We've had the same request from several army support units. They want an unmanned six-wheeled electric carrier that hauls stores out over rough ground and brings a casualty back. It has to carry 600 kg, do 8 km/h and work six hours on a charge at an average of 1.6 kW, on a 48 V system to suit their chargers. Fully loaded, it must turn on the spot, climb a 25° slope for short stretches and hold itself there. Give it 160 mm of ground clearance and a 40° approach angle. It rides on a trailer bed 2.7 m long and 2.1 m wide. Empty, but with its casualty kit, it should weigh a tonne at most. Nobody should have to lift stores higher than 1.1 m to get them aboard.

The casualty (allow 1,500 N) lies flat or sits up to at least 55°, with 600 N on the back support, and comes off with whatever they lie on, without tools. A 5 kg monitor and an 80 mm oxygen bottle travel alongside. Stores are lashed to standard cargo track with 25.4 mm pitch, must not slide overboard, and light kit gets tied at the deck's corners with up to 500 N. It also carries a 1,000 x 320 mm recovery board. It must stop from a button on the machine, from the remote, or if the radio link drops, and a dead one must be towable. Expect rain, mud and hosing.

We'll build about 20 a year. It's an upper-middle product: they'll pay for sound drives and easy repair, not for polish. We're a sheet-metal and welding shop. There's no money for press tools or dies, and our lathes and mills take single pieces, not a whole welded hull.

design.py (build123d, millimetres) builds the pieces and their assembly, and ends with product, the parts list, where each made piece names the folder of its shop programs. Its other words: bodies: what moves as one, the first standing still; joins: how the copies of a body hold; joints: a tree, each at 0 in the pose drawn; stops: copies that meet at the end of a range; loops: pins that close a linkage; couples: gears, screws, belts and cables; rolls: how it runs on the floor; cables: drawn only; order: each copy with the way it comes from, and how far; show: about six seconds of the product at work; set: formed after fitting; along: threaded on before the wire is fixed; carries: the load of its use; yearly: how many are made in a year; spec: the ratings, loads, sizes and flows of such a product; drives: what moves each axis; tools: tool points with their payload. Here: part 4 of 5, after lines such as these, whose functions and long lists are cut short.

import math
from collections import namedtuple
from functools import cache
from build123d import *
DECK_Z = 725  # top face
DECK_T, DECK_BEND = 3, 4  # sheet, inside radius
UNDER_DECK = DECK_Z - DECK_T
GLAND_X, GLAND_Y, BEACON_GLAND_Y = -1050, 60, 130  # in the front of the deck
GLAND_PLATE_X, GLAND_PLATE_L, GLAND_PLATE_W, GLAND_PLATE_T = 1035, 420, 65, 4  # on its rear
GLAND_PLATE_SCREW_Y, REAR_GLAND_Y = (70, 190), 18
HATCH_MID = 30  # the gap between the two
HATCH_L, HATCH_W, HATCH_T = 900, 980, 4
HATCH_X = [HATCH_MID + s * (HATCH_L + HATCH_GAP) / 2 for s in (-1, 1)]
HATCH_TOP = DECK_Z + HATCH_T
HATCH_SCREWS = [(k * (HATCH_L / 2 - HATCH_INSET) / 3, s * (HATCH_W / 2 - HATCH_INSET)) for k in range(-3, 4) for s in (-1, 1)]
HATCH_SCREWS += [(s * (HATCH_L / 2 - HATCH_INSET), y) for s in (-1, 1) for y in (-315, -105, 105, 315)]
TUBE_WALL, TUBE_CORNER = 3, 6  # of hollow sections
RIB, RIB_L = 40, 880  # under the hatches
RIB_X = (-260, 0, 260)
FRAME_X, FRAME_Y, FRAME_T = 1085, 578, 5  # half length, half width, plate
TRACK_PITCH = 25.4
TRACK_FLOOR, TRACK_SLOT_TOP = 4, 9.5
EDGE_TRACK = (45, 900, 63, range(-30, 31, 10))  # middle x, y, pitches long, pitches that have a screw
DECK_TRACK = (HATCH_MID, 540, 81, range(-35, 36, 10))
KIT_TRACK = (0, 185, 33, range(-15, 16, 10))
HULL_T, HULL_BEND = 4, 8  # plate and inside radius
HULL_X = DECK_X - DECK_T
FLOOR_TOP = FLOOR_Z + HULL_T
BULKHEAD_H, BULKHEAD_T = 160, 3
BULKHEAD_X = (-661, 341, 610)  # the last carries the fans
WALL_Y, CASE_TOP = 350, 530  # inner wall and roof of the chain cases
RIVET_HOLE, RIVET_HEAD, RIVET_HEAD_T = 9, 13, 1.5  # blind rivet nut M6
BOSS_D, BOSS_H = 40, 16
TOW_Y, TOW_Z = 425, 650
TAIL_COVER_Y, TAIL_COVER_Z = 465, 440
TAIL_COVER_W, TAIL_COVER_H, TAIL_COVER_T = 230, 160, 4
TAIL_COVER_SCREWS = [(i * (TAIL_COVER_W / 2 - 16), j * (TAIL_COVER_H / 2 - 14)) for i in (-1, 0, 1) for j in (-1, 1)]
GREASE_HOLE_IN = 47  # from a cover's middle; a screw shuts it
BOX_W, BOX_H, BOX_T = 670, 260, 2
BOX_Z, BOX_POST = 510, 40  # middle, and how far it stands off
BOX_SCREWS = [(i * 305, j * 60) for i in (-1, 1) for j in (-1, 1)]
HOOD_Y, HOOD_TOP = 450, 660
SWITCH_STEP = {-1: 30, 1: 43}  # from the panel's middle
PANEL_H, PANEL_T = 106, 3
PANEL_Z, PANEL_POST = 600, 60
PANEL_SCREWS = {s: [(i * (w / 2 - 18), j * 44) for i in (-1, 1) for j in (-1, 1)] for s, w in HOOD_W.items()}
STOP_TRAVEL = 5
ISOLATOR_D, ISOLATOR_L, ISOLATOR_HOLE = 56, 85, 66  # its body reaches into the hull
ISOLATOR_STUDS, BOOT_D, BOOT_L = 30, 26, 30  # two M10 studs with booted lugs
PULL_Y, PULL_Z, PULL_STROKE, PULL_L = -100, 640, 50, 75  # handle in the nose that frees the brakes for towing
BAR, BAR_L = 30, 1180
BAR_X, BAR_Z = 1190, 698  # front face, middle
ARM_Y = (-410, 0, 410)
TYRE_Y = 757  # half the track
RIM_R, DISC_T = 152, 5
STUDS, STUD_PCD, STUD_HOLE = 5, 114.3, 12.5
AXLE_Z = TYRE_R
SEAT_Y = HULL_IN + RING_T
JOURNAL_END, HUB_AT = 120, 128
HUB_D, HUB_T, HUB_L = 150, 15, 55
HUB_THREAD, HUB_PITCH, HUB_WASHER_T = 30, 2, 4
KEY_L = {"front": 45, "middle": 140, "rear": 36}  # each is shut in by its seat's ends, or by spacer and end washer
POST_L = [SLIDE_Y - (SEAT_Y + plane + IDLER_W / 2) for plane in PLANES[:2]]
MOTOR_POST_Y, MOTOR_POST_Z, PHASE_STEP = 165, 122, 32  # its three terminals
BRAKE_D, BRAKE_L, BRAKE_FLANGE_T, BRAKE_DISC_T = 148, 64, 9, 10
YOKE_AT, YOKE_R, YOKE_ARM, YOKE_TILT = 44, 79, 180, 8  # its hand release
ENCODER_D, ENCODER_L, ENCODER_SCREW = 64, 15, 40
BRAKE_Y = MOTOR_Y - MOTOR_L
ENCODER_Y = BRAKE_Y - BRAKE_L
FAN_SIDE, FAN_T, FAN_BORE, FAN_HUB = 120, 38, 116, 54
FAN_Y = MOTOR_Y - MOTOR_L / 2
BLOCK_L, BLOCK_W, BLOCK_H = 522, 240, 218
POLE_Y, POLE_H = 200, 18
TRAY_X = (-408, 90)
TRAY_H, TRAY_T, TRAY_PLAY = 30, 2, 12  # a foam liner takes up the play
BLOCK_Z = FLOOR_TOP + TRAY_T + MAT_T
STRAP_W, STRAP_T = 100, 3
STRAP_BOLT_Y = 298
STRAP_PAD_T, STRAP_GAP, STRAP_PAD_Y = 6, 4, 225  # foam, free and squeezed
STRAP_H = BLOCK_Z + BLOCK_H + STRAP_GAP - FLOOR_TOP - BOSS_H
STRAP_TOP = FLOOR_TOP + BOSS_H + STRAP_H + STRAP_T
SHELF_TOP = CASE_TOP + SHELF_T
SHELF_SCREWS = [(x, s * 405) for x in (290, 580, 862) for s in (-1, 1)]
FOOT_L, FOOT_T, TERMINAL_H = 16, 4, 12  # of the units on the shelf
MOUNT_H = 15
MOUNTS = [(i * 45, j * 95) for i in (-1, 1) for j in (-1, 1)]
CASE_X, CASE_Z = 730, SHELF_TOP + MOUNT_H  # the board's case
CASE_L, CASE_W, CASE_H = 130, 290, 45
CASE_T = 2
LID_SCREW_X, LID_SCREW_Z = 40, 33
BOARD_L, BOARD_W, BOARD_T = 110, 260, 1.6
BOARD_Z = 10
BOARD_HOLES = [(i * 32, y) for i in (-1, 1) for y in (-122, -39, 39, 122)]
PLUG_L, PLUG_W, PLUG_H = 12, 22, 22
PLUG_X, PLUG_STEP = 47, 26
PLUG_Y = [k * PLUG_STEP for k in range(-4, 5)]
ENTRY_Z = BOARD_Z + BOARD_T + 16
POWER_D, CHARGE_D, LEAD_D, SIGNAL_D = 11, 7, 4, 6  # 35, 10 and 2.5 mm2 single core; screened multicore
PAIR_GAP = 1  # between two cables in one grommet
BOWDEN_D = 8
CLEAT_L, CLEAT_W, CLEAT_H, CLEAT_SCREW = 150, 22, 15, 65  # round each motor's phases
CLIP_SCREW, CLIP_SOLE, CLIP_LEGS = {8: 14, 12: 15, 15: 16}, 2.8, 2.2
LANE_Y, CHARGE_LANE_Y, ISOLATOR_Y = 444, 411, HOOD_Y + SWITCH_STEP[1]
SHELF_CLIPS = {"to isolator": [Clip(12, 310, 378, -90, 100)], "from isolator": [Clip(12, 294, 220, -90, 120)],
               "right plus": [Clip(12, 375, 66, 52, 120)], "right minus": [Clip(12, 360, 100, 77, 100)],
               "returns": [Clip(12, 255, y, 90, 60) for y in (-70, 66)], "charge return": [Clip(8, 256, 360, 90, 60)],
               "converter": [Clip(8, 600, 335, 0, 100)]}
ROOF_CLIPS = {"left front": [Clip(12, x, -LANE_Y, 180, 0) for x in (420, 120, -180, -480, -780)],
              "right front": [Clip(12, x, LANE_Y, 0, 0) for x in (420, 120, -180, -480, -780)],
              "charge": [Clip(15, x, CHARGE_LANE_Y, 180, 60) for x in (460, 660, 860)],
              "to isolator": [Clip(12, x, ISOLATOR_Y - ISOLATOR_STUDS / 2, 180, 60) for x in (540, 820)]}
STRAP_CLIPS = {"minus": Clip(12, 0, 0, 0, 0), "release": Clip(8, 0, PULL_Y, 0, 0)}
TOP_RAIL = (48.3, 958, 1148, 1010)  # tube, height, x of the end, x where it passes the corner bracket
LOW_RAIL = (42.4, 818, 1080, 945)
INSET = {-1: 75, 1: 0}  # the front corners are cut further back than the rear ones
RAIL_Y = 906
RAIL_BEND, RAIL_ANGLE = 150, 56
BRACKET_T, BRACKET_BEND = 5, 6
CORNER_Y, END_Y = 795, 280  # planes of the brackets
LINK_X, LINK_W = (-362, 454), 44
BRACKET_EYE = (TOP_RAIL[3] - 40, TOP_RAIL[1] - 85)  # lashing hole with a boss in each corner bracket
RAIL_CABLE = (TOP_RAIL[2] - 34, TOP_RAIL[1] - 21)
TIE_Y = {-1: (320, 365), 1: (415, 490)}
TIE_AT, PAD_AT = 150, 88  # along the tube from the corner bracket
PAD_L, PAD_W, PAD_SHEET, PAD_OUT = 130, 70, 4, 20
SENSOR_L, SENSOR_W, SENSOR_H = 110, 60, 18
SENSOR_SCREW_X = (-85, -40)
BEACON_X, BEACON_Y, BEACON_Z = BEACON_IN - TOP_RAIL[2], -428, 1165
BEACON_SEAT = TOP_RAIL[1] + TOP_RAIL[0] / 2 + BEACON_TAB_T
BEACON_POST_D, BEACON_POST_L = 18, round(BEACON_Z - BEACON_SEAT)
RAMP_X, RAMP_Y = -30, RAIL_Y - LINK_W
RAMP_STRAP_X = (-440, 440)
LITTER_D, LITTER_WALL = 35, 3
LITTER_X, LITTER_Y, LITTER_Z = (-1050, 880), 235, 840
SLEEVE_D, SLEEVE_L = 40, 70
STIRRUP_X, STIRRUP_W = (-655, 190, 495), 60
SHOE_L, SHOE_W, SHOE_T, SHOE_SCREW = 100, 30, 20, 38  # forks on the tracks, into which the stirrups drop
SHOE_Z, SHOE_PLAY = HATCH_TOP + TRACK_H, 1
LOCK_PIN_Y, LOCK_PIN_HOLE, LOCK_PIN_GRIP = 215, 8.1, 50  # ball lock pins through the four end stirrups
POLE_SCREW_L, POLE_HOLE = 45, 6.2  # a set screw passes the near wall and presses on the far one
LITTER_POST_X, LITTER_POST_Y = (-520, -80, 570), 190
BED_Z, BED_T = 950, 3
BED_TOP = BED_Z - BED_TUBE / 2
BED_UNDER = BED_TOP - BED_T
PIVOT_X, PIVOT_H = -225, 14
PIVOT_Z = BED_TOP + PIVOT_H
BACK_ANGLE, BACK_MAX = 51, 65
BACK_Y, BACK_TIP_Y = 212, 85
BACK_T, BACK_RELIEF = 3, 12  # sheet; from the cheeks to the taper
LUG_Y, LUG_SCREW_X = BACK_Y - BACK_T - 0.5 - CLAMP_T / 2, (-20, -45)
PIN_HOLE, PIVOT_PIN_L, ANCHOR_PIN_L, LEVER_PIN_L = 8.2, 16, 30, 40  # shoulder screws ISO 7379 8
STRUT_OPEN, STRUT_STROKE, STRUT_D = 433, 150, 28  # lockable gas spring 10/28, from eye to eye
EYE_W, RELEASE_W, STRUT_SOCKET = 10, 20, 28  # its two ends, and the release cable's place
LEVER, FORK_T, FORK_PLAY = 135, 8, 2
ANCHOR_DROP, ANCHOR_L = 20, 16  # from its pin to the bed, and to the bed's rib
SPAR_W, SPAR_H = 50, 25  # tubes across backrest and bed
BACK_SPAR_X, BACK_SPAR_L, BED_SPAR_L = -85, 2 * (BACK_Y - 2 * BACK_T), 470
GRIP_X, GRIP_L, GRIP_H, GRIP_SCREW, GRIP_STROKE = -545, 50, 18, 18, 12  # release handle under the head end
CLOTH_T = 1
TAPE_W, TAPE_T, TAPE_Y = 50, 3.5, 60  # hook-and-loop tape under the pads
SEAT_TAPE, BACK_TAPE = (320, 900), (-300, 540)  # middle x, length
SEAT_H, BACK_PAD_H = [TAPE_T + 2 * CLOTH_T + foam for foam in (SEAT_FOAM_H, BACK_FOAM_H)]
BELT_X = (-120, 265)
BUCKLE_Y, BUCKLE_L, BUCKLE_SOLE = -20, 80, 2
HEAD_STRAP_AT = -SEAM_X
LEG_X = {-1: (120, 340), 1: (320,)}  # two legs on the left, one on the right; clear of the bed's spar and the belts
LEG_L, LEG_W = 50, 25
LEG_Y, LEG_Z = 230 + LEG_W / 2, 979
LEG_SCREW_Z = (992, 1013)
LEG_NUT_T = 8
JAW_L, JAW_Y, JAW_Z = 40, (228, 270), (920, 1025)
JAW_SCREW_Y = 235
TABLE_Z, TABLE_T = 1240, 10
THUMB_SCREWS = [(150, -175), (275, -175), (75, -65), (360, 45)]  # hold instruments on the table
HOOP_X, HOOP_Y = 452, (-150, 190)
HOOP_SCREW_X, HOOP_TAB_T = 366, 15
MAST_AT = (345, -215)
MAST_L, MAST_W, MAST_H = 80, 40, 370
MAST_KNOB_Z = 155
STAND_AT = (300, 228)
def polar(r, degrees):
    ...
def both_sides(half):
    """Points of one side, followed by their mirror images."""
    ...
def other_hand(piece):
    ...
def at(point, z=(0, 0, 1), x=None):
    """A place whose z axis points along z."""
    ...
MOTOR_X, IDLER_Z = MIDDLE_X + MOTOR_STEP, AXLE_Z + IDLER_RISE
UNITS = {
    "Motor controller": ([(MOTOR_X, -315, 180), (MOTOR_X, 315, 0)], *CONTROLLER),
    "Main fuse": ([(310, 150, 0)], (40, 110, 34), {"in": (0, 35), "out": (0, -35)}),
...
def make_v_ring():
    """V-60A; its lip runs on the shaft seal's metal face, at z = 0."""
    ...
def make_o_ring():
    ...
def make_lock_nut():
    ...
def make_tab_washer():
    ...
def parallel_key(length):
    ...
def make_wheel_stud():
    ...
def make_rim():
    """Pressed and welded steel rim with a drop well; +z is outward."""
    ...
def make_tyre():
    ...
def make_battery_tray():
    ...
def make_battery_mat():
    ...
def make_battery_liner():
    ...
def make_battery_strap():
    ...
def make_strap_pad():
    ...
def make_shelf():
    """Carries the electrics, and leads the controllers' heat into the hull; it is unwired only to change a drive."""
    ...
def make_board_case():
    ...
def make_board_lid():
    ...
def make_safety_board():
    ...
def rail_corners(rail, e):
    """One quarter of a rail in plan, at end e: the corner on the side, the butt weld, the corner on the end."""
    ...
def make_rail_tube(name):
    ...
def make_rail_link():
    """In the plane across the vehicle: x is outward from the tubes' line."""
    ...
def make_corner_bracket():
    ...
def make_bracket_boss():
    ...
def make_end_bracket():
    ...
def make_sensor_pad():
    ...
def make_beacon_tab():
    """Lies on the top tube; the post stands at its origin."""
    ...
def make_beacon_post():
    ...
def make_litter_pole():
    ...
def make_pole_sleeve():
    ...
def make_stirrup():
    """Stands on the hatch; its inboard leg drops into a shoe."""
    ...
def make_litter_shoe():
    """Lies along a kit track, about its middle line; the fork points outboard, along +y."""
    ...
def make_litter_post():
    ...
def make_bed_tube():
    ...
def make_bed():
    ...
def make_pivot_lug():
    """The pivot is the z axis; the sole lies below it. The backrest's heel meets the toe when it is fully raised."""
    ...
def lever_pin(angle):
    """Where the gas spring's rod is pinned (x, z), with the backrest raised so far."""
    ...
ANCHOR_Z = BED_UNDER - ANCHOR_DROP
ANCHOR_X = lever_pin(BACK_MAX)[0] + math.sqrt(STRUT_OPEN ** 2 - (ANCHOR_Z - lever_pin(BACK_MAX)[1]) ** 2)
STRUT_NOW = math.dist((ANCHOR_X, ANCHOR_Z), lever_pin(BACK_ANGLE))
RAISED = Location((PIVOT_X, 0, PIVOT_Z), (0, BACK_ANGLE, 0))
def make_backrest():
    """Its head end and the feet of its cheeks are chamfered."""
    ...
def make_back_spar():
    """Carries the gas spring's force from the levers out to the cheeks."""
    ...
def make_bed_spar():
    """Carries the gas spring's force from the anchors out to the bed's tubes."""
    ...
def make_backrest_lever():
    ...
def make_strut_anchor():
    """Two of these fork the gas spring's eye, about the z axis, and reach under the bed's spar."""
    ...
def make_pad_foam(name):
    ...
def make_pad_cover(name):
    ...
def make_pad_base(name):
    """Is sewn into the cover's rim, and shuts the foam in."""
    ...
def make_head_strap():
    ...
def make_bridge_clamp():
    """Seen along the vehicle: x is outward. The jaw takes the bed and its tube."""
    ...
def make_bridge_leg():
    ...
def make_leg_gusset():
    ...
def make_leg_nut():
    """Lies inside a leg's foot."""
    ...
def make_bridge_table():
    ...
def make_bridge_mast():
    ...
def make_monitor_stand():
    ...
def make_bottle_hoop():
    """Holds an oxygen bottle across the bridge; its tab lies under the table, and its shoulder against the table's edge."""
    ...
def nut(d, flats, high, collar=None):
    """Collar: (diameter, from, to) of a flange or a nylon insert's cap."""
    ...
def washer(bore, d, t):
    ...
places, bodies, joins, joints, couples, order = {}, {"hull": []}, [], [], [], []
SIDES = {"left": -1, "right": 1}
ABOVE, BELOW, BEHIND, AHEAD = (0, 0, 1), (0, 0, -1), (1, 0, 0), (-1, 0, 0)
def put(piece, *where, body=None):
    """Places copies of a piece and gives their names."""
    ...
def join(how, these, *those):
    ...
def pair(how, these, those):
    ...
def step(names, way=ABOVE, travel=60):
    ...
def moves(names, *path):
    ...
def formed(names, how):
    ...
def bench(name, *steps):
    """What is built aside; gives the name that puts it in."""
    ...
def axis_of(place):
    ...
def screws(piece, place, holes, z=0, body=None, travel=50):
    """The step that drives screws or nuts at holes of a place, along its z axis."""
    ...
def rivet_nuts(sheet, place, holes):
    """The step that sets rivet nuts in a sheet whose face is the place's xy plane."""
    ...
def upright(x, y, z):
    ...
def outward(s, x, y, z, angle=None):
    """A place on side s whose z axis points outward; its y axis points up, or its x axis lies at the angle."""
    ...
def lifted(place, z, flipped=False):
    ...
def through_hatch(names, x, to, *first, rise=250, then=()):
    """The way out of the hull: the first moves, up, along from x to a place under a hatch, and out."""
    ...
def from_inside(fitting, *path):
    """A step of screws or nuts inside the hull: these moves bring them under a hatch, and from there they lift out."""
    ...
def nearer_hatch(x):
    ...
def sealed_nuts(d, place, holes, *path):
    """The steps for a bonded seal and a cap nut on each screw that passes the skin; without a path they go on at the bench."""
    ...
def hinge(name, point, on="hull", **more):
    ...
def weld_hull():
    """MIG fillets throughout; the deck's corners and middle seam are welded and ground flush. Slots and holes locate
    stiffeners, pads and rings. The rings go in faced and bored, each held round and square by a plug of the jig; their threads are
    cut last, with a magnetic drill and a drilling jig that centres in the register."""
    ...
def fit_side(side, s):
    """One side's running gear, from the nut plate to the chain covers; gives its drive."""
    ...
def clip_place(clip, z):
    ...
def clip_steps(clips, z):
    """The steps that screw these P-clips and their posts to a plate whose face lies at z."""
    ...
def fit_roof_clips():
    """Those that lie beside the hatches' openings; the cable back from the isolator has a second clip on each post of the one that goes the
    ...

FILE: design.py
def fit_battery():
    for x in reversed(TRAY_X):
        mat = put("Battery mat", Location((x, 0, FLOOR_TOP + TRAY_T)))
        liner = put("Battery liner", Location((x, 0, BLOCK_Z)))
        order.extend(through_hatch(soft, x, HATCH_X[0], rise=TRAY_H + 5) for soft in (mat, liner))
        for block in (x - BLOCK_W / 2, x + BLOCK_W / 2):
            names = put("Battery block", Location((block, 0, BLOCK_Z)))
            order.append(through_hatch(names, block, HATCH_X[0], rise=TRAY_H) if abs(block) < BLOCK_W / 2 else step(names, ABOVE, 700))
        join("glue", mat + liner, [f"Battery tray-{TRAY_X.index(x) + 1}"])
        seat = Location((x, 0, FLOOR_TOP + BOSS_H))
        strap = put("Battery strap", seat)
        pads = put("Strap pad", *[seat * Location((0, s * STRAP_PAD_Y, STRAP_H - STRAP_PAD_T)) for s in (-1, 1)])
        top, holes = Location((x, 0, STRAP_TOP)), [clip_screw(clip) for clip in STRAP_CLIPS.values()]
        studs = put("Clinch stud", *[top * Location((*hole, -STRAP_T)) for hole in holes])
        clips = [put(f"P-clip {clip.size}", top * clip_place(clip, 0))[0] for clip in STRAP_CLIPS.values()]
        join("glue", strap, pads)
        join("press", strap, studs)
        order.extend([moves(bench(strap[0].lower(), step(strap), step(pads + studs, BELOW, 250)),
                            (0, 0, 10), (-45, 0, 0), (0, 0, 212), (85, 0, 0), (0, 0, 700)),
                      screws("Hexagon bolt M12x16", seat, [(0, -STRAP_BOLT_Y), (0, STRAP_BOLT_Y)], STRAP_T),
                      step(clips, ABOVE, 400), screws("Lock nut M6", top, holes, CLIP_LEGS)])


def fit_electrics():
    steps, floor = [step(put("Shelf", Location((0, 0, CASE_TOP))))], Location((CASE_X, 0, CASE_Z))
    for name, (spots, size, _) in UNITS.items():
        for x, y, turn in spots:
            place = Location((x, y, SHELF_TOP), (0, 0, turn))
            steps += [step(put(name, place)), screws("Button screw M6x10", place, unit_holes(size), FOOT_T)]
    case, posts = put("Board case", floor), put("Board standoff", *[floor * Location(hole) for hole in BOARD_HOLES])
    lid_screws = [(-LID_SCREW_X, 0), (LID_SCREW_X, 0)]
    clinch = [screws("Clinch nut", outward(-s, CASE_X, CASE_T - CASE_W / 2, CASE_Z + LID_SCREW_Z), lid_screws, travel=20) for s in (-1, 1)]
    board = put("Safety board", lifted(floor, BOARD_Z))
    plugs = put("Board plug", *[floor * Location((e * PLUG_X, y, BOARD_Z + BOARD_T)) for e in (-1, 1) for y in PLUG_Y])
    steps += [screws("Rubber mount", floor, MOUNTS, -MOUNT_H), step(bench("board case", step(case), step(posts, BELOW), *clinch)),
              screws("Button screw M4x6", floor, MOUNTS, CASE_T),
              step(bench("board", step(board), step(plugs))), screws("Cap screw M3x6", floor, BOARD_HOLES, BOARD_Z + BOARD_T),
              step(put("Entry strip", *[floor * Location((e * (CASE_L - CASE_T) / 2, 0, 0)) for e in (-1, 1)])),
              step(put("Board lid", floor)),
              *[screws("Button screw M4x8", outward(s, CASE_X, CASE_W / 2 + CASE_T, CASE_Z + LID_SCREW_Z), lid_screws, travel=20)
                for s in (-1, 1)]]
    steps += [step(put("Cable cleat", *[Location((MOTOR_X, s * MOTOR_POST_Y, SHELF_TOP)) for s in (-1, 1)])),
              screws("Cap screw M6x25", Location(), CLEAT_HOLES, SHELF_TOP + CLEAT_H), *clip_steps(sum(SHELF_CLIPS.values(), []), SHELF_TOP)]
    join("press", case, posts, *[nuts["put"] for nuts in clinch])
    join("solder", board, plugs)
    order.extend([step(bench("electrics", *steps), ABOVE, 400), screws("Cap screw M4x12", Location(), SHELF_SCREWS, SHELF_TOP),
                  *clip_steps(ROOF_CLIPS["charge"], CASE_TOP)])


def fit_switches():
    for s, name, outer, inner in ((-1, "Stop panel", ("Stop button", "Stop head"), "Start button"),
                                  (1, "Isolator panel", ("Isolator", "Isolator handle"), "Charge socket")):
        wall, apart = at((HULL_X, s * HOOD_Y, PANEL_Z), BEHIND), SWITCH_STEP[s]
        front = lifted(wall, PANEL_POST + PANEL_T)
        out, inside = front * Location((s * apart, 0)), front * Location((-s * apart, 0))
        switch = put(outer[0], out) + put(outer[1], out, body=outer[0].lower())
        joints.append({"name": outer[0].lower(), "on": "hull", "moves": outer[0].lower(), "at": list(out.position),
                       "axis": list(AHEAD), "holds_by": switch,
                       **({"type": "slide", "range": [0, STOP_TRAVEL]} if s < 0 else {"type": "hinge", "range": [0, 90]})})
        panel = bench(name.lower(), step(put(name, lifted(wall, PANEL_POST))), step(switch, BEHIND), step(put(inner, inside), BEHIND),
                      step(put(f"{outer[0]} contacts", out) + put(f"{inner} contacts", inside), AHEAD))
        grommets = ("Signal grommet", "Signal grommet") if s < 0 else ("Charge grommet", "Isolator grommet")
        order.extend([*[screws(piece, wall, [(y, 0)], -HULL_T, travel=120) for piece, y in zip(grommets, (-apart, apart))],
                      screws("Standoff M6x60", wall, PANEL_SCREWS[s], travel=120),
                      from_inside(screws("Nut M6", lifted(wall, -HULL_T, True), PANEL_SCREWS[s]),
                                  (-25, 0, 0), (0, -s * 120, 0), (-400, 0, 0)),
                      step(panel, BEHIND, 160), screws("Button screw M6x12", front, PANEL_SCREWS[s])])


def fit_ends():
    for s in (-1, 1):
        seat = at((HULL_X, s * TAIL_COVER_Y, TAIL_COVER_Z), BEHIND)
        cover = seat * Location((0, 0, RIVET_HEAD_T), (0, 0, 90 - 90 * s))
        order.extend([step(put("Tail cover gasket", seat), BEHIND), step(put("Tail cover", cover), BEHIND),
                      screws("Button screw M6x20", seat, TAIL_COVER_SCREWS, RIVET_HEAD_T + TAIL_COVER_T),
                      screws("Button screw M6x10", cover, [(-GREASE_HOLE_IN, 0)], TAIL_COVER_T),
                      step(put("Tow eye", at((-HULL_X, s * TOW_Y, TOW_Z), AHEAD, (0, -1, 0))), AHEAD)])
    wall, under_bar = at((HULL_X, 0, BOX_Z), BEHIND), at((BAR_X + BAR / 2, 0, BAR_Z - BAR / 2), BELOW)
    bar, bar_screws = put("Rear bar", at((BAR_X + BAR / 2, -BAR_L / 2, BAR_Z), (0, 1, 0))), [(0, y) for y in ARM_Y]
    order.extend([screws("Breather", wall, [(0, 0)]), screws("Standoff M6x40", wall, BOX_SCREWS),
                  from_inside(screws("Nut M6", lifted(wall, -HULL_T, True), BOX_SCREWS), (-425, 0, 0)),
                  step(put("Rear box", lifted(wall, BOX_POST + BOX_T, True)), BEHIND, 130),
                  screws("Button screw M6x12", wall, BOX_SCREWS, BOX_POST + BOX_T),
                  step(bench("rear bar", step(bar), rivet_nuts(bar, under_bar, bar_screws)), BEHIND),
                  screws("Button screw M6x20", under_bar, bar_screws, RIVET_HEAD_T + DECK_T, travel=25)])


def fit_release():
    """Pulled out, the handle draws the two brakes' levers together, and stays out until its catch is pressed."""
    nose = at((-HULL_X, PULL_Y, PULL_Z), AHEAD)
    unit = put("Release sleeve", nose) + put("Release handle", nose, body="release handle")
    order.extend([step(unit, AHEAD, 100),
                  from_inside(screws("Thin nut M16", lifted(nose, -HULL_T, True), [(0, 0)]), (400, 0, 0))])
    joints.append({"name": "release handle", "type": "slide", "on": "hull", "moves": "release handle", "at": list(nose.position),
                   "axis": list(AHEAD), "range": [0, PULL_STROKE], "holds_by": unit})
    couples.extend([{"follows": "left brake lever", "drive": "release handle", "ratio": YOKE_TILT / PULL_STROKE, "cable": True},
                    {"follows": "right brake lever", "drive": "left brake lever", "ratio": 1, "cable": True}])


def fit_deck():
    top = Location((0, 0, DECK_Z))
    order.extend([screws("Gland", top, both_sides(GLAND_HOLES[:1]) + [(GLAND_X, -BEACON_GLAND_Y)]), screws("Aerial", top, GLAND_HOLES[1:]),
                  step(put("Gland plate", Location((GLAND_PLATE_X, 0, DECK_Z)))),
                  screws("Button screw M6x12", top, both_sides(GLAND_PLATE_HOLES), GLAND_PLATE_T),
                  screws("Gland", top, both_sides(REAR_GLAND_HOLES), GLAND_PLATE_T)])
    for name, track, screw in (("Edge track", EDGE_TRACK, "Sunk screw M6x16"), ("Deck track", DECK_TRACK, "Sunk screw M6x20")):
        order.extend([step(put(name, *[Location((track[0], s * track[1], DECK_Z)) for s in (-1, 1)])),
                      screws(screw, top, both_sides(track_holes(track)), TRACK_FLOOR)])
    order.append(screws("Lock nut M6", at((0, 0, UNDER_DECK), BELOW), both_sides(track_holes(EDGE_TRACK)), travel=25))
    for e in (-1, 1):
        for s in (-1, 1):
            holes = [(x, -s * y) for x, y in track_holes(DECK_TRACK) if e * (x - HATCH_MID) > 0]
            order.extend(sealed_nuts(6, at((0, 0, UNDER_DECK - FRAME_T), BELOW), holes, (0, 0, -25), (0, -s * 150, 0), (-e * 60, 0, 0)))


def close_hatches():
    for x, end in zip(HATCH_X, ("front", "rear")):
        under, holes = Location((x, 0, HATCH_TOP - HATCH_T)), both_sides(track_holes(KIT_TRACK))
        hatch, ribs = put("Hatch", under), put("Hatch rib", *[under * at((rib, -RIB_L / 2, -RIB / 2), (0, 1, 0)) for rib in RIB_X])
        lid = bench(f"{end} hatch", step(hatch), step(ribs, BELOW),
                    step(put("Kit track", *[Location((x, s * KIT_TRACK[1], HATCH_TOP)) for s in (-1, 1)])),
                    screws("Sunk screw M6x16", under, holes, HATCH_T + TRACK_FLOOR), *sealed_nuts(6, lifted(under, 0, True), holes))
        join("weld", hatch, ribs)
        gasket = put("Hatch gasket", Location((x, 0, UNDER_DECK)))
        join("glue", gasket, ["Hatch frame-1"])
        order.extend([step(gasket), step(lid, ABOVE, 100), screws("Sunk screw M5x12", under, HATCH_SCREWS, HATCH_T)])


def quarter(e, s, z):
    """Turns what is drawn in the right rear quarter over into the quarter of end e and side s."""
    return at((0, 0, z), (0, 0, e * s), (e, 0, 0))


def bracket(kind, e, s, y, inset=0):
    return put(f"{'Right' if e * s > 0 else 'Left'}-hand {kind} bracket", at((-e * inset, s * y, 0), ABOVE, (e, 0, 0)))


def on_corner(e, s, along, z=TOP_RAIL[0] / 2):
    """A place on the top rail's slant, so far past the corner bracket; its x axis points outward."""
    point, (u, v) = Vector(TOP_RAIL[3] - INSET[e], CORNER_Y) + Vector(polar(along, -RAIL_ANGLE)), polar(1, 90 - RAIL_ANGLE)
    return at((e * point.X, s * point.Y, TOP_RAIL[1] + z), ABOVE, (e * u, s * v, 0))


def fit_rail():
    tubes = lambda kind, e, s: [put(f"{level} {kind} tube", quarter(e, s, rail[1]))[0]
                                for level, rail in (("Top", TOP_RAIL), ("Low", LOW_RAIL))]
    beacon = Location((BEACON_X, BEACON_Y, BEACON_SEAT))
    steps, corners, ties, (dx, dy) = [], {}, [], polar(1, -RAIL_ANGLE)
    for side, s in SIDES.items():
        long, short = tubes("rear side", 1, s), tubes("front side", -1, s)
        links = put("Rail link", *[at((x, s * RAIL_Y, 0), (s, 0, 0), (0, s, 0)) for x in LINK_X])
        rear, front = bracket("corner", 1, s, CORNER_Y), bracket("corner", -1, s, CORNER_Y, INSET[-1])
        eyes = put("Bracket boss", *[outward(s, e * (BRACKET_EYE[0] - INSET[e]), CORNER_Y + BRACKET_T / 2, BRACKET_EYE[1]) for e in (1, -1)])
        steps.append(step(bench(f"{side} rail", step(long), step(links[1:], AHEAD, 900), step(links[:1], AHEAD), step(short, AHEAD),
                                step(rear, (dx, s * dy, 0), 150), step(front, (-dx, s * dy, 0), 150), step(eyes, (0, s, 0), 150))))
        pair("weld", eyes, rear + front)
        join("weld", long, links, rear)
        join("weld", short, links[:1], front)
        corners[1, s], corners[-1, s] = long, short
    for end, e in (("front", -1), ("rear", 1)):
        halves = {}
        for side, s in SIDES.items():
            half, post, pad = tubes(f"{end} end", e, s), bracket("end", e, s, END_Y), put("Sensor pad", on_corner(e, s, PAD_AT))
            steps += [step(bench(f"{side} {end} rail", step(half), step(post, (0, -s, 0), END_Y + 60)), (e, 0, 0), 200), step(pad)]
            join("weld", half, post)
            pair("weld", half + pad, corners[e, s] + half[:1])
            slant, toward = on_corner(e, s, TIE_AT, 0), (RAIL_CABLE[0] - TOP_RAIL[2], 0, RAIL_CABLE[1] - TOP_RAIL[1])
            round_it = put("Cable tie", *[place * at((0, 0, 0), (0, 1, 0), toward)
                                          for place in [slant, *[at((e * TOP_RAIL[2], s * y, TOP_RAIL[1]), ABOVE, (e, 0, 0))
                                                                 for y in TIE_Y[e]]]])
            join("tie", round_it, half[:1])
            halves[s], ties = half, ties + round_it
        pair("weld", *halves.values())
        if e < 0:
            tab = put("Beacon tab", beacon)
            steps.append(step(tab))
            join("weld", tab, halves[-1][:1])
    order.append(step(bench("rail", *steps), ABOVE, 400))
    order.extend([*[screws(screw, Location(), both_sides(holes), DECK_Z + BRACKET_T)
                    for screw, holes in (("Button screw M8x20", CORNER_HOLES), ("Button screw M8x25", END_HOLES))],
                  screws("Lock nut M8", at((0, 0, UNDER_DECK), BELOW), both_sides(CORNER_HOLES), travel=25)])
    for e in (-1, 1):
        holes = both_sides([hole for hole in END_HOLES if e * hole[0] > 0])
        order.extend(sealed_nuts(8, at((0, 0, UNDER_DECK - FRAME_T), BELOW), holes, (0, 0, -70), (-e * 350, 0, 0)))
    for e, s in corners:
        pad = lifted(on_corner(e, s, PAD_AT), PAD_SHEET)
        order.append(screws("Rail grommet", outward(-s, e * RAIL_CABLE[0], -END_Y, RAIL_CABLE[1]), [(0, 0)], -BRACKET_T / 2, travel=25))
        order.extend([step(put("Ranging radio", pad) + put("Paddle aerial", pad * Location((0, 0, SENSOR_H)))),
                      screws("Cap screw M4x10", pad, [(x, 0) for x in SENSOR_SCREW_X], 5)])
    order.extend([step(put("Beacon post", beacon)),
                  step(put("Beacon base", lifted(beacon, BEACON_POST_L)) + put("Beacon lens", lifted(beacon, BEACON_POST_L))),
                  formed(ties, "tied")])
    return corners[1, 1][:1], corners[-1, 1][:1]


def fit_wheels():
    rolling = []
    for name, (turning, s, x, angle) in WHEEL_PLACES.items():
        tyre = put("Tyre", outward(1, x, s * TYRE_Y, AXLE_Z, angle), body=name)
        order.extend([step(put("Rim", lifted(turning, TYRE_Y - SEAT_Y), body=name) + tyre, (0, s, 0), 400),
                      screws("Wheel nut", turning, STUD_HOLES, HUB_AT + HUB_T + DISC_T, name, 200)])
        rolling.append([name, *tyre])
    return rolling


def build_pole(side, s):
    on_pole = lambda x: at((x, s * LITTER_Y, LITTER_Z), (-s, 0, 0), (0, -s, 0))
    pole = put("Litter pole", at((sum(LITTER_X) / 2, s * LITTER_Y, LITTER_Z), BEHIND, (0, -s, 0)))
    far_wall = math.sqrt((LITTER_D / 2 - LITTER_WALL) ** 2 - 2.4 ** 2)  # where a set screw's point meets it
    steps = [step(pole)]
    for x in sorted(STIRRUP_X + LITTER_POST_X):  # each slides on from the rear end
        reach = LITTER_X[1] - x + SLEEVE_L
        if x in STIRRUP_X:
            steps.append(step(put("Pole sleeve", on_pole(x)), BEHIND, reach))
        steps += [step(put("Stirrup" if x in STIRRUP_X else "Litter post", on_pole(x)), BEHIND, reach),
                  screws("Set screw M6x45", outward(s, x, LITTER_Y - far_wall, LITTER_Z), [(0, 0)], POLE_SCREW_L)]
    for x, way in zip(LITTER_X, (AHEAD, BEHIND)):
        steps.append(screws("Pole plug", at((x, s * LITTER_Y, LITTER_Z), way), [(0, 0)]))
        join("press", pole, steps[-1]["put"])
    return bench(f"{side} pole", *steps)


def fit_litter(stretcher):
    """Poles and stretcher are one litter, which drops into six shoes; four pins lock it there without tools."""
    steps, pins = [step(stretcher)], []
    for side, s in SIDES.items():
        steps += [step(build_pole(side, s), BELOW),
                  screws("Button screw M6x12", Location(), [(x, s * LITTER_POST_Y) for x in LITTER_POST_X], BED_TOP, travel=20)]
        feet = [(x + e * SHOE_SCREW, s * KIT_TRACK[1]) for x in STIRRUP_X for e in (-1, 1)]
        for x, y in sorted(feet, key=lambda foot: abs(foot[0] - nearer_hatch(foot[0]))):
            middle = nearer_hatch(x)
            order.append(moves(put("Track nut", Location((x, y, HATCH_TOP + TRACK_SLOT_TOP - 5))),
                               (middle + math.copysign(KIT_TRACK[2] * TRACK_PITCH / 2 + 20, x - middle) - x, 0, 0), (0, 0, 400)))
        shoes = put("Litter shoe", *[Location((x, s * KIT_TRACK[1], SHOE_Z), (0, 0, 90 - 90 * s)) for x in STIRRUP_X])
        order.extend([step(shoes, ABOVE, 400), screws("Washer M6", Location(), feet, SHOE_Z + SHOE_T),
                      screws("Cap screw M6x30", Location(), feet, SHOE_Z + SHOE_T + 1.6)])
        for k, e in ((0, -1), (2, 1)):
            place = at((STIRRUP_X[k] + e * (LOCK_PIN_GRIP - 0.5) / 2, s * LOCK_PIN_Y, SHOE_Z + SHOE_T / 2), (e, 0, 0), ABOVE)
            pins.append(moves(put("Lock pin", place), (e * 70, 0, 0), (0, s * 120, 0), (0, 0, 400)))
            join("snap", pins[-1]["put"], [shoes[k]])
    order.extend([step(bench("litter", *steps), ABOVE, 400), *pins])


def pinned(s, x, y, z, length, body=None):
    """The steps for a shoulder screw from side s, with its head at y, and for its lock nut."""
    head = outward(s, x, y, z)
    return screws(f"Shoulder screw 8x{length}", head, [(0, 0)], body=body,
                  travel=length + 20), screws("Lock nut M6", lifted(head, -length, True), [(0, 0)], body=body, travel=20)


def fit_stretcher():
    bed, tubes = put("Bed", Location((0, 0, BED_UNDER))), put("Bed tube", quarter(1, 1, BED_Z), quarter(1, -1, BED_Z))
    anchors = put("Strut anchor", *[upright(ANCHOR_X, s * (EYE_W + FORK_PLAY + FORK_T) / 2, ANCHOR_Z) for s in (-1, 1)])
    bed_spar = put("Bed spar", upright(ANCHOR_X + ANCHOR_L + SPAR_W / 2, BED_SPAR_L / 2, BED_UNDER - SPAR_H / 2))
    join("weld", bed, tubes, anchors, bed_spar)
    join("weld", bed_spar, anchors)
    join("weld", tubes[:1], tubes[1:])
    pivot, behind_it = (PIVOT_X, 0, PIVOT_Z), axis_of(lifted(RAISED, 0, True))
    back = put("Backrest", RAISED, body="backrest")
    spar = put("Back spar", RAISED * upright(BACK_SPAR_X, BACK_SPAR_L / 2, PIVOT_H - BACK_T - SPAR_H / 2), body="backrest")
    levers = put("Backrest lever", *[RAISED * upright(0, s * (RELEASE_W + FORK_PLAY + FORK_T) / 2, 0) for s in (-1, 1)], body="backrest")
    join("weld", back, levers, spar)
    join("weld", spar, levers)
    mount = RAISED * Location((GRIP_X, 0, PIVOT_H - BACK_T))
    slide = mount * at((-GRIP_L / 2, 0, -GRIP_H / 2), AHEAD)
    grip = put("Grip body", mount, body="backrest") + put("Grip", slide, body="grip")
    rest = bench("backrest", step(back), step(spar, behind_it), step(levers, behind_it, 100), step(grip, behind_it),
                 screws("Button screw M4x12", mount, [(0, -GRIP_SCREW), (0, GRIP_SCREW)], BACK_T, "backrest"),
                 step(put("Pivot lug", *[upright(PIVOT_X, s * LUG_Y, PIVOT_Z) for s in (-1, 1)]), BELOW),
                 *[fitting for s in (-1, 1) for fitting in pinned(s, PIVOT_X, BACK_Y + 0.25, PIVOT_Z, PIVOT_PIN_L)])
    anchor, pin = Vector(ANCHOR_X, 0, ANCHOR_Z), Vector(lever_pin(BACK_ANGLE)[0], 0, lever_pin(BACK_ANGLE)[1])
    way = (pin - anchor).normalized()
    down = (-way.Z, 0, way.X)
    tube = put("Strut tube", at(anchor, tuple(way), down), body="strut")
    rod = put("Strut rod", at(pin, tuple(-way), down), body="strut rod")
    fit_litter(bench("stretcher", step(bed), step(tubes[:1]), step(tubes[1:]), step(bed_spar, BELOW), step(anchors, BELOW),
                     step(rest, ABOVE, 200),
                     screws("Button screw M6x16", at((0, 0, BED_UNDER), BELOW), both_sides([(PIVOT_X + x, LUG_Y) for x in LUG_SCREW_X])),
                     step(tube + rod, BELOW),
                     *pinned(1, anchor.X, ANCHOR_PIN_L / 2, anchor.Z, ANCHOR_PIN_L),
                     *pinned(1, pin.X, LEVER_PIN_L / 2, pin.Z, LEVER_PIN_L, "backrest")))
    for name, place, under, (x, _), body in (("Seat", Location((0, 0, BED_TOP)), bed, SEAT_TAPE, None),
                                             ("Back", lifted(RAISED, PIVOT_H), back, BACK_TAPE, "backrest")):
        tapes = put(f"{name} tape", *[place * Location((x, y)) for y in (-TAPE_Y, TAPE_Y)], body=body)
        base, up, down = put(f"{name} base", lifted(place, TAPE_T), body=body), axis_of(place), axis_of(lifted(place, 0, True))
        foam, cover = [put(f"{name} {part}", lifted(place, TAPE_T + CLOTH_T), body=body) for part in ("foam", "cover")]
        order.append(step(bench(f"{name.lower()} pad", step(foam), step(cover, up, 120), step(base, down), step(tapes, down)), up, 120))
        join("sew", base, tapes, cover)
        join("glue", foam, cover)
        join("glue", tapes, under)
    strap = put("Head strap", RAISED * Location((-HEAD_STRAP_AT, 0, PIVOT_H + BACK_PAD_H)), body="backrest")
    belts = put("Belt", *[Location((x, 0, 0)) for x in BELT_X])
    buckles = put("Buckle", *[Location((x, BUCKLE_Y, BED_TOP + SEAT_H)) for x in BELT_X])
    order.extend([step(strap, axis_of(RAISED)), step(buckles), formed(belts, "threaded")])
    join("sew", strap, cover)
    join("sew", belts, ["Seat cover-1"])
    pair("clamp", buckles, belts)
    ends = [round(-BACK_ANGLE), round(BACK_MAX - BACK_ANGLE)]
    hinge("backrest", pivot, range=ends, holds_by=tube + rod)
    hinge("strut", anchor)
    joints.append({"name": "strut rod", "type": "slide", "on": "strut", "moves": "strut rod", "at": list(anchor), "axis": list(way),
                   "range": [STRUT_OPEN - STRUT_STROKE - STRUT_NOW, STRUT_OPEN - STRUT_NOW]})
    joints.append({"name": "grip", "type": "slide", "on": "backrest", "moves": "grip", "at": list(slide.position),
                   "axis": list(axis_of(slide)), "range": [0, GRIP_STROKE], "holds_by": grip})
    stops = [{"joint": "backrest", "at": end, "between": meeting} for end, meeting in zip(ends, (back + bed, back + ["Pivot lug-1"]))]
    return stops, [{"between": ["strut rod", "backrest"], "at": list(pin), "axis": [0, 1, 0]}]


def fit_bridge():
    legs, nuts, gussets = [], [], []
    for s, xs in LEG_X.items():
        order.extend([step(put("Bridge clamp", *[at((x, 0, 0), (s, 0, 0), (0, s, 0)) for x in xs]), (0, s, 0)),
                      screws("Star knob", at((0, s * JAW_SCREW_Y, BED_UNDER - 25), BELOW), [(x, 0) for x in xs], travel=20)])
        legs += put("Bridge leg", *[at((x, s * LEG_Y, LEG_Z), ABOVE, (s, 0, 0)) for x in xs])
        gussets += put("Leg gusset", *[at((x, s * (LEG_Y - LEG_W / 2), TABLE_Z), (-s, 0, 0), (0, -s, 0)) for x in xs])
        nuts += put("Leg nut", *[outward(s, x, LEG_Y + LEG_W / 2 - TUBE_WALL - LEG_NUT_T, sum(LEG_SCREW_Z) / 2) for x in xs])
    table, top = put("Bridge table", Location((0, 0, TABLE_Z))), TABLE_Z + TABLE_T
    mast, stand = put("Bridge mast", Location((*MAST_AT, top))), put("Monitor stand", upright(*STAND_AT, top))
    join("weld", table, legs, mast, stand, gussets)
    pair("weld", legs, gussets)
    pair("glue", legs, nuts)
    knob = upright(MAST_AT[0] - 15, MAST_AT[1] - MAST_W / 2, top + MAST_KNOB_Z)
    bridge = bench("bridge", step(table), step(legs, BELOW), step(gussets, BELOW), step(mast + stand), step(nuts, BELOW),
                   screws("Thumb screw", Location(), THUMB_SCREWS, top),
                   step(put("Bottle hoop", *[upright(HOOP_X, y, TABLE_Z) for y in HOOP_Y]), BEHIND),
                   screws("Star knob", at((HOOP_SCREW_X, 0, TABLE_Z - HOOP_TAB_T), BELOW), [(0, -y) for y in HOOP_Y]),
                   rivet_nuts(mast, knob, [(0, 0)]), screws("Star knob", knob, [(0, 0)], RIVET_HEAD_T))
    order.extend([step(bridge, ABOVE, 600),
                  *[screws("Cap screw M6x25", outward(s, 0, JAW_Y[1], 0), [(-s * x, z) for x in xs for z in LEG_SCREW_Z])
                    for s, xs in LEG_X.items()]])


def fit_recovery_board(rear_tube, front_tube):
    board = put("Recovery board", upright(RAMP_X, RAMP_Y, DECK_Z))
    straps = put("Board strap", *[Location((RAMP_X + x, RAIL_Y, TOP_RAIL[1])) for x in RAMP_STRAP_X])
    order.extend([step(board, ABOVE, 400), formed(straps, "tied")])
    join("linked", straps, board)
    pair("tie", straps, front_tube + rear_tube)


STUD_HOLES, WHEEL_PLACES = [polar(STUD_PCD / 2, k * 360 / STUDS) for k in range(STUDS)], {}
weld_hull()
drives = [fit_side(side, s) for side, s in SIDES.items()]
fit_battery()
fit_switches()
fit_ends()
fit_release()
fit_deck()
right_rail = fit_rail()
fit_roof_clips()
fit_electrics()
close_hatches()
rolling = fit_wheels()
stops, loops = fit_stretcher()
fit_bridge()
fit_recovery_board(*right_rail)

# ---------------------------------------------------------------- harness

def cable(d, colour, *corners, ends=("hull", "hull")):
    """A cable along straight runs, with bends of three and a half diameters; ends are the bodies that it starts and ends on."""
    corners = [Vector(p) for p in corners]
    ways = [(b - a).normalized() for a, b in zip(corners, corners[1:])]
    through = [(corners[0], ways[0])]
    for before, corner, after, a, b in zip(corners, corners[1:], corners[2:], ways, ways[1:]):
        cut = min(3.5 * d * math.tan(math.radians(a.get_angle(b)) / 2) + 2,
                  0.48 * (corner - before).length * (2 if before == corners[0] else 1),
                  0.48 * (after - corner).length * (2 if after == corners[-1] else 1))
        through += [(corner - a * cut, a), (corner + b * cut, b)]
    through.append((corners[-1], ways[-1]))
    return lead(d, colour, *[(body, *point) for body, point in zip([ends[0], *["hull"] * (len(through) - 2), ends[1]], through)])


def lead(d, colour, *through):
    """A cable through points (body, place, heading)."""
    return {"d": d, "finish": f"{colour} rubber",
            "through": [[body, [round(v, 1) for v in p], [round(v, 3) for v in way]] for body, p, way in through]}


def rise(point, z):
    """From a terminal straight up to the height at which the cable runs."""
    return [tuple(point), (*tuple(point)[:2], z)]


def stud(unit, name, k=0, dx=0, dy=0):
    spots, size, terminals = UNITS[unit]
    return tuple(Vector(on_shelf(spots[k], terminals[name], size[2] + TERMINAL_H)) + (dx, dy, 0))


def hop(d, colour, a, b, z):
    return cable(d, colour, *rise(a, z), *rise(b, z)[::-1])


def plug(e, k, z=None):
    """Out of plug k in the board's front or rear row, through the entry strip, and up to z."""
    points = [(CASE_X + e * x, PLUG_Y[k], CASE_Z + ENTRY_Z) for x in (PLUG_X + PLUG_L / 2, CASE_L / 2 + 45)]
    return points + [(*points[1][:2], z)] * bool(z)


def in_clip(clip, z):
    """The middle of the bundle in a clip that stands on a plate at z."""
    return clip.x, clip.y, z + clip.post + clip.size / 2 + CLIP_SOLE


def to_switch(y, x=960):
    """Through a grommet to the contacts behind a switch panel."""
    return [(x, y, PANEL_Z), (HULL_X + PANEL_POST + PANEL_T - 44, y, PANEL_Z)]


def to_front(s, aside, y):
    """Down onto the roof of a chain case, through its clips, and up to a hole in the front of the deck."""
    lane, roof = s * (LANE_Y + aside * SIGNAL_D / 2), in_clip(ROOF_CLIPS["left front"][0], CASE_TOP)[2]
    return [(640 + 20 * aside, lane, 575), (570 + 20 * aside, lane, roof), (-830 - 20 * aside, lane, roof), (GLAND_X, y, 600)]


def along_rail(e, s, y, aside):
    """From above a gland up to the top rail, and through the end bracket."""
    x, z = RAIL_CABLE[0] + 1.7 * aside, RAIL_CABLE[1] - 2.8 * aside
    return [(GLAND_X if e < 0 else GLAND_PLATE_X, s * y, 880), (e * x, s * (y + 50), z)]


def to_ranging_radio(e, s):
    rail, pad = along_rail(e, s, GLAND_Y if e < 0 else REAR_GLAND_Y, -1), on_corner(e, s, PAD_AT)
    x, z = rail[1][0], rail[1][2]
    inward, down = abs(x) - TOP_RAIL[2], z - pad.position.Z
    corner = rail_corners(TOP_RAIL, e)[2][1] + inward * math.tan(math.radians(90 - RAIL_ANGLE) / 2)
    near = [(pad * Location(p)).position
            for p in ((inward, -e * s * 45, down), (-145, -e * s * 45, down), (-145, 0, 12), (PAD_OUT - (PAD_L + SENSOR_L) / 2, 0, 12))]
    return [*rail, (x, s * corner, z), *near]


def power_cables():
    posts, top = [x + e * BLOCK_W / 2 for x in TRAY_X for e in (-1, 1)], BLOCK_Z + BLOCK_H + POLE_H
    high = {name: in_clip(run[0], SHELF_TOP)[2] for name, run in SHELF_CLIPS.items()}
    straps, lane = in_clip(STRAP_CLIPS["minus"], STRAP_TOP)[2], in_clip(ROOF_CLIPS["to isolator"][0], CASE_TOP)[2]
    fat, boot = lambda colour, *corners: cable(POWER_D, colour, *corners), HULL_X + PANEL_POST + PANEL_T - ISOLATOR_L - BOOT_L
    there, back, returns = ISOLATOR_Y - ISOLATOR_STUDS / 2, ISOLATOR_Y + ISOLATOR_STUDS / 2, SHELF_CLIPS["returns"][0].x
    plus, minus = [CHARGE_LANE_Y + e * (CHARGE_D + PAIR_GAP) / 2 for e in (-1, 1)]
    socket, charge = HOOD_Y - SWITCH_STEP[1] - CHARGE_LANE_Y, in_clip(ROOF_CLIPS["charge"][0], CASE_TOP)[2]
    converter, from_x = SHELF_CLIPS["converter"][0], SHELF_CLIPS["from isolator"][0].x
    out = [hop(POWER_D, "red", (a, s * POLE_Y, top), (b, s * POLE_Y, top), top + 45) for a, b, s in zip(posts, posts[1:], (-1, 1, -1))]
    out += [hop(POWER_D, "red", (posts[3], POLE_Y, top), stud("Main fuse", "in"), 630),
            fat("black", *rise((posts[0], POLE_Y, top), 480), (posts[0], 100, 480), (posts[0], 0, straps), (140, 0, straps),
                (225, -100, 505), (225, -212, 505), (225, -212, 635), *rise(stud("Battery monitor", "in"), 635)[::-1]),
            fat("red", *rise(stud("Main fuse", "out"), high["to isolator"]), (310, there, high["to isolator"]),
                (400, there, high["to isolator"]), (500, there, lane), (boot, there, lane)),
            fat("red", *rise(stud("Contactor", "in"), high["from isolator"]), (from_x, 150, high["from isolator"]),
                (from_x, back, high["from isolator"]), (400, back, high["from isolator"]), (500, back, lane + CLIP_LEGS),
                (boot, back, lane + CLIP_LEGS)),
            hop(CHARGE_D, "red", stud("Main fuse", "out", dx=9), stud("Branch fuses", "charge in"), 615),
            cable(CHARGE_D, "red", *rise(stud("Branch fuses", "charge out"), 612), (345, plus, 612), (420, plus, charge),
                  (940, plus, charge), *to_switch(plus + socket, 1020)),
            cable(CHARGE_D, "black", stud("Battery monitor", "out", dx=-7.5, dy=7.5), (returns + 2, -112, high["returns"]),
                  (returns + 2, 110, high["returns"]), (returns + 1, 330, high["charge return"]), (returns + 1, minus, high["charge return"]),
                  (420, minus, charge), (940, minus, charge), *to_switch(minus + socket, 1020)),
            hop(CHARGE_D, "red", stud("Contactor", "in", dx=-9), stud("Branch fuses", "converter in"), 636),
            cable(LEAD_D, "red", *rise(stud("Branch fuses", "converter out"), 630), (350, converter.y - 2, 630),
                  (420, converter.y - 2, high["converter"]), *rise(stud("Converter", "in", dy=-12), high["converter"])[::-1]),
            cable(LEAD_D, "black", *rise(stud("Battery monitor", "out", dx=-7.5, dy=-7.5), 612), (returns - 3.6, -112, high["returns"]),
                  (returns - 3.6, 110, high["returns"]), (returns - 3.6, converter.y + 2, 625), (350, converter.y + 2, 630),
                  (420, converter.y + 2, high["converter"]), *rise(stud("Converter", "in", dy=-8), high["converter"])[::-1])]
    for k, s in enumerate(SIDES.values()):
        out += [hop(POWER_D, "red", stud("Contactor", "out", dx=s * 5.6), stud("Motor controller", "B+", k), high["right plus"] + 16 * (s < 0)),
                hop(POWER_D, "black", stud("Battery monitor", "out", dx=5.6, dy=s * 5.6), stud("Motor controller", "B-", k),
                    high["right minus"] + 18 * (s < 0))]
        for phase in "UVW":
            start = stud("Motor controller", phase, k)
            out.append(hop(POWER_D, "orange", start, (start[0], s * MOTOR_POST_Y, AXLE_Z + MOTOR_POST_Z), 650))
    return out


def signal_cables():
    thin, fan_top = lambda *corners: cable(SIGNAL_D, "black", *corners), FLOOR_TOP + (BULKHEAD_H + FAN_SIDE) / 2
    fan = lambda y: (BULKHEAD_X[-1] + BULKHEAD_T + FAN_T / 2, y, fan_top)
    out = [thin(*plug(1, 8, 635), *rise(stud("Converter", "out"), 635)[::-1]),
           thin(*plug(1, 7, 620), *rise(stud("Radio", "bus"), 620)[::-1]),
           thin(*plug(1, 6, 630), (800, 120, 630), *rise(stud("Radio", "stop"), 630)[::-1]),
           thin(*plug(1, 0, 640), *rise(stud("Computer", "bus"), 640)[::-1]),
           thin(*plug(1, 1), (900, PLUG_Y[1], PANEL_Z), *to_switch(-HOOD_Y - SWITCH_STEP[-1], 960)),
           thin(*plug(1, 2), (925, PLUG_Y[2], PANEL_Z), *to_switch(SWITCH_STEP[-1] - HOOD_Y, 1010)),
           thin(*plug(1, 4)[:1], (905, 0, CASE_Z + ENTRY_Z), (905, 0, 400), *rise(fan(45 - FAN_Y), 400)[::-1]),
           hop(LEAD_D, "black", fan(53 - FAN_Y), fan(FAN_Y - 53), fan_top + 30),
           thin(*plug(-1, 4, 632), *rise(stud("Contactor", "coil"), 632)[::-1]),
           thin(*plug(-1, 3, 622), (370, PLUG_Y[3] - 20, 622), *rise(stud("Battery monitor", "bus"), 622)[::-1])]
    for k, s in enumerate(SIDES.values()):
        brake = (MOTOR_X + 30, s * 67, AXLE_Z + math.sqrt((BRAKE_D / 2) ** 2 - 30 ** 2))
        out += [hop(SIGNAL_D, "grey", (MOTOR_X + s * 16, s * (ENCODER_Y - ENCODER_L / 2), AXLE_Z + 27.7),
                    stud("Motor controller", "encoder", k), 632),
                hop(LEAD_D, "grey", (MOTOR_X - s * 16, s * (MOTOR_POST_Y - 16), AXLE_Z + MOTOR_POST_Z - TERMINAL_H),
                    stud("Motor controller", "thermistor", k), 632),
                thin(*plug(-1, 4 + 3 * s), *rise(brake, CASE_Z + ENTRY_Z)[::-1]),
                thin(*plug(-1, 4 + 4 * s, 660), (620, s * 365, 660), *rise(stud("Motor controller", "bus", k), 660)[::-1]),
                thin(*plug(-1, 4 + 2 * s, 620), (585, s * 120, 620), (585, s * 280, 620), (650, s * 360, 620), (690, s * (LANE_Y - 3), 615),
                     *to_front(s, -1, s * GLAND_Y), *to_ranging_radio(-1, s)),
                thin(*plug(1, 4 + s), (GLAND_PLATE_X, s * REAR_GLAND_Y, CASE_Z + ENTRY_Z), *to_ranging_radio(1, s))]
    rail, beacon = along_rail(-1, -1, BEACON_GLAND_Y, 1), BEACON_Y + 24
    return out + [thin(*plug(-1, 5, 640), (645, -120, 640), (645, -280, 640), (730, -LANE_Y - 3, 630), *to_front(-1, 1, -BEACON_GLAND_Y), *rail,
                       (rail[1][0], beacon, rail[1][2]), (rail[1][0], beacon, BEACON_Z + 2)),
                  cable(5, "black", *rise(stud("Radio", "aerial"), 625), (740, LANE_Y + 3, 625), *to_front(1, 1, BEACON_GLAND_Y),
                        (GLAND_X, BEACON_GLAND_Y, DECK_Z - 10))]


def bowden_cables():
    """The brakes' sheath bears on the left lever and its wire pulls the right one; the backrest's hangs in a loop at the gas spring."""
    eye, y, z = AXLE_Z + YOKE_ARM, BRAKE_Y - YOKE_AT, in_clip(STRAP_CLIPS["release"], STRAP_TOP)[2]
    on_back = lambda x, z, slope: ("backrest", (RAISED * Location((x, 0, z))).position, axis_of(RAISED * at((0, 0, 0), (1, 0, -slope), (0, 1, 0))))
    socket = places["Strut rod"][0] * Location((STRUT_SOCKET, 0, 0))
    return [cable(BOWDEN_D, "black", (PULL_L - HULL_X, PULL_Y, PULL_Z), (-900, PULL_Y, PULL_Z), (-660, PULL_Y, z), (180, PULL_Y, z),
                  (330, PULL_Y, eye), (MOTOR_X, PULL_Y, eye), (MOTOR_X, -y, eye), ends=("release handle", "left brake lever")),
            lead(2, "grey", ("left brake lever", (MOTOR_X, -y, eye), (0, 1, 0)), ("right brake lever", (MOTOR_X, y, eye), (0, 1, 0))),
            lead(5, "black", on_back(GRIP_X + GRIP_L / 2, PIVOT_H - BACK_T - GRIP_H / 2, 0), on_back(-240, 2, 0), on_back(-130, -26, 0.6),
                 on_back(-70, -85, 1.5), ("strut rod", socket.position, axis_of(socket)))]


# ---------------------------------------------------------------- the product

def copies(piece, shape):
    return [place * shape for place in places[piece]]


if __name__ == "__main__":
    assembly = Compound(children=[
        *copies("Floor plate", make_floor_plate()),  # Floor plate
        *copies("Nose plate", make_nose_plate()),  # Nose plate
        *copies("Hull side", make_hull_side()),  # Hull side
        *copies("Upper side", make_upper_side()),  # Upper side
        *copies("Left chain wall", make_left_chain_wall()),  # Left chain wall
        *copies("Right chain wall", make_right_chain_wall()),  # Right chain wall
        *copies("Bulkhead", make_bulkhead()),  # Bulkhead
        *copies("Fan bulkhead", make_fan_bulkhead()),  # Fan bulkhead
        *copies("Axle ring", make_axle_ring()),  # Axle ring
        *copies("Idler pad", make_idler_pad()),  # Idler pad
        *copies("Draw pad", make_draw_pad()),  # Draw pad
        *copies("Weld boss", make_weld_boss()),  # Weld boss
        *copies("Drain boss", make_drain_boss()),  # Drain boss
        *copies("Stiffener", make_stiffener()),  # Stiffener
        *copies("Jack block", make_jack_block()),  # Jack block
        *copies("Tow pad", make_tow_pad()),  # Tow pad
        *copies("Cross beam", make_cross_beam()),  # Cross beam
        *copies("Outrigger", make_outrigger()),  # Outrigger
        *copies("Side post", make_side_post()),  # Side post
        *copies("Hatch frame", make_hatch_frame()),  # Hatch frame
        *copies("Left deck", make_left_deck()),  # Left deck
        *copies("Right deck", make_right_deck()),  # Right deck
        *copies("Stop hood", switch_hood(-1)),  # Stop hood
        *copies("Isolator hood", switch_hood(1)),  # Isolator hood
        *copies("Bar arm", make_bar_arm()),  # Bar arm
        *copies("Gland plate", make_gland_plate()),  # Gland plate
        *copies("Hatch", make_hatch()),  # Hatch
        *copies("Hatch rib", make_hatch_rib()),  # Hatch rib
        *copies("Hatch gasket", make_hatch_gasket()),  # Hatch gasket
        *copies("Chain cover", make_chain_cover()),  # Chain cover
        *copies("Chain cover gasket", make_chain_cover_gasket()),  # Chain cover gasket
        *copies("Tail cover", make_tail_cover()),  # Tail cover
        *copies("Tail cover gasket", make_tail_cover_gasket()),  # Tail cover gasket
        *copies("Rear box", make_rear_box()),  # Rear box
        *copies("Stop panel", switch_panel(-1)),  # Stop panel
        *copies("Isolator panel", switch_panel(1)),  # Isolator panel
        *copies("Rear bar", make_rear_bar()),  # Rear bar
        *copies("Bearing housing", make_bearing_housing()),  # Bearing housing
        *copies("Axle", make_axle()),  # Axle
        *copies("Middle axle", make_middle_axle()),  # Middle axle
        *copies("Hub", make_hub()),  # Hub
        *copies("Axle spacer", make_axle_spacer()),  # Axle spacer
        *copies("End washer", make_end_washer()),  # End washer
        *copies("Nut plate", make_nut_plate()),  # Nut plate
        *copies("Bearing plate", make_bearing_plate()),  # Bearing plate
        *copies("Idler slide", make_idler_slide()),  # Idler slide
        *copies("Guide bush", make_guide_bush()),  # Guide bush
        *copies("Short idler post", idler_post(POST_L[0])),  # Short idler post
        *copies("Long idler post", idler_post(POST_L[1])),  # Long idler post
        *copies("Battery tray", make_battery_tray()),  # Battery tray
        *copies("Battery mat", make_battery_mat()),  # Battery mat
        *copies("Battery liner", make_battery_liner()),  # Battery liner
        *copies("Battery strap", make_battery_strap()),  # Battery strap
        *copies("Strap pad", make_strap_pad()),  # Strap pad
        *copies("Shelf", make_shelf()),  # Shelf
        *copies("Board case", make_board_case()),  # Board case
        *copies("Board lid", make_board_lid()),  # Board lid
        *copies("Safety board", make_safety_board()),  # Safety board
        *copies("Top front side tube", make_rail_tube("Top front side tube")),  # Top front side tube
        *copies("Top rear side tube", make_rail_tube("Top rear side tube")),  # Top rear side tube
        *copies("Top front end tube", make_rail_tube("Top front end tube")),  # Top front end tube
        *copies("Top rear end tube", make_rail_tube("Top rear end tube")),  # Top rear end tube
        *copies("Low front side tube", make_rail_tube("Low front side tube")),  # Low front side tube
        *copies("Low rear side tube", make_rail_tube("Low rear side tube")),  # Low rear side tube
        *copies("Low front end tube", make_rail_tube("Low front end tube")),  # Low front end tube
        *copies("Low rear end tube", make_rail_tube("Low rear end tube")),  # Low rear end tube
        *copies("Rail link", make_rail_link()),  # Rail link
        *copies("Right-hand corner bracket", make_corner_bracket()),  # Right-hand corner bracket
        *copies("Left-hand corner bracket", other_hand(make_corner_bracket())),  # Left-hand corner bracket
        *copies("Right-hand end bracket", make_end_bracket()),  # Right-hand end bracket
        *copies("Left-hand end bracket", other_hand(make_end_bracket())),  # Left-hand end bracket
        *copies("Bracket boss", make_bracket_boss()),  # Bracket boss
        *copies("Sensor pad", make_sensor_pad()),  # Sensor pad
        *copies("Beacon tab", make_beacon_tab()),  # Beacon tab
        *copies("Beacon post", make_beacon_post()),  # Beacon post
        *copies("Litter pole", make_litter_pole()),  # Litter pole
        *copies("Pole sleeve", make_pole_sleeve()),  # Pole sleeve
        *copies("Stirrup", make_stirrup()),  # Stirrup
        *copies("Litter shoe", make_litter_shoe()),  # Litter shoe
        *copies("Litter post", make_litter_post()),  # Litter post
        *copies("Bed", make_bed()),  # Bed
        *copies("Bed tube", make_bed_tube()),  # Bed tube
        *copies("Bed spar", make_bed_spar()),  # Bed spar
        *copies("Backrest", make_backrest()),  # Backrest
        *copies("Back spar", make_back_spar()),  # Back spar
        *copies("Backrest lever", make_backrest_lever()),  # Backrest lever
        *copies("Strut anchor", make_strut_anchor()),  # Strut anchor
        *copies("Pivot lug", make_pivot_lug()),  # Pivot lug
        *copies("Seat foam", make_pad_foam("Seat")),  # Seat foam
        *copies("Seat cover", make_pad_cover("Seat")),  # Seat cover
        *copies("Seat base", make_pad_base("Seat")),  # Seat base
        *copies("Back foam", make_pad_foam("Back")),  # Back foam
        *copies("Back cover", make_pad_cover("Back")),  # Back cover
        *copies("Back base", make_pad_base("Back")),  # Back base
        *copies("Head strap", make_head_strap()),  # Head strap
        *copies("Bridge clamp", make_bridge_clamp()),  # Bridge clamp
        *copies("Bridge leg", make_bridge_leg()),  # Bridge leg
        *copies("Leg gusset", make_leg_gusset()),  # Leg gusset
        *copies("Leg nut", make_leg_nut()),  # Leg nut
        *copies("Bridge table", make_bridge_table()),  # Bridge table
        *copies("Bridge mast", make_bridge_mast()),  # Bridge mast
        *copies("Monitor stand", make_monitor_stand()),  # Monitor stand
        *copies("Bottle hoop", make_bottle_hoop()),  # Bottle hoop
        *copies("Tyre", make_tyre()),  # Tyre
        *copies("Rim", make_rim()),  # Rim
        *copies("Wheel stud", make_wheel_stud()),  # Wheel stud
        *copies("Wheel nut", nut(12, 19, 16, (23, 0, 3))),  # Wheel nut
        *copies("Bearing cup", make_bearing_cup()),  # Bearing cup
        *copies("Bearing cone", make_bearing_cone()),  # Bearing cone
        *copies("Shaft seal", make_shaft_seal()),  # Shaft seal
        *copies("V-ring", make_v_ring()),  # V-ring
        *copies("O-ring", make_o_ring()),  # O-ring
        *copies("Lock nut", make_lock_nut()),  # Lock nut
        *copies("Tab washer", make_tab_washer()),  # Tab washer
        *copies("Front key", parallel_key(KEY_L["front"])),  # Front key
        *copies("Middle key", parallel_key(KEY_L["middle"])),  # Middle key
        *copies("Rear key", parallel_key(KEY_L["rear"])),  # Rear key
        *copies("Hub key", make_hub_key()),  # Hub key
        *copies("Hub washer", washer(31, 56, HUB_WASHER_T)),  # Hub washer
        *copies("Castle nut", make_castle_nut()),  # Castle nut
        *copies("Split pin", make_split_pin()),  # Split pin
        *copies("Circlip", make_circlip()),  # Circlip
        *copies("Flange bearing", make_flange_bearing()),  # Flange bearing
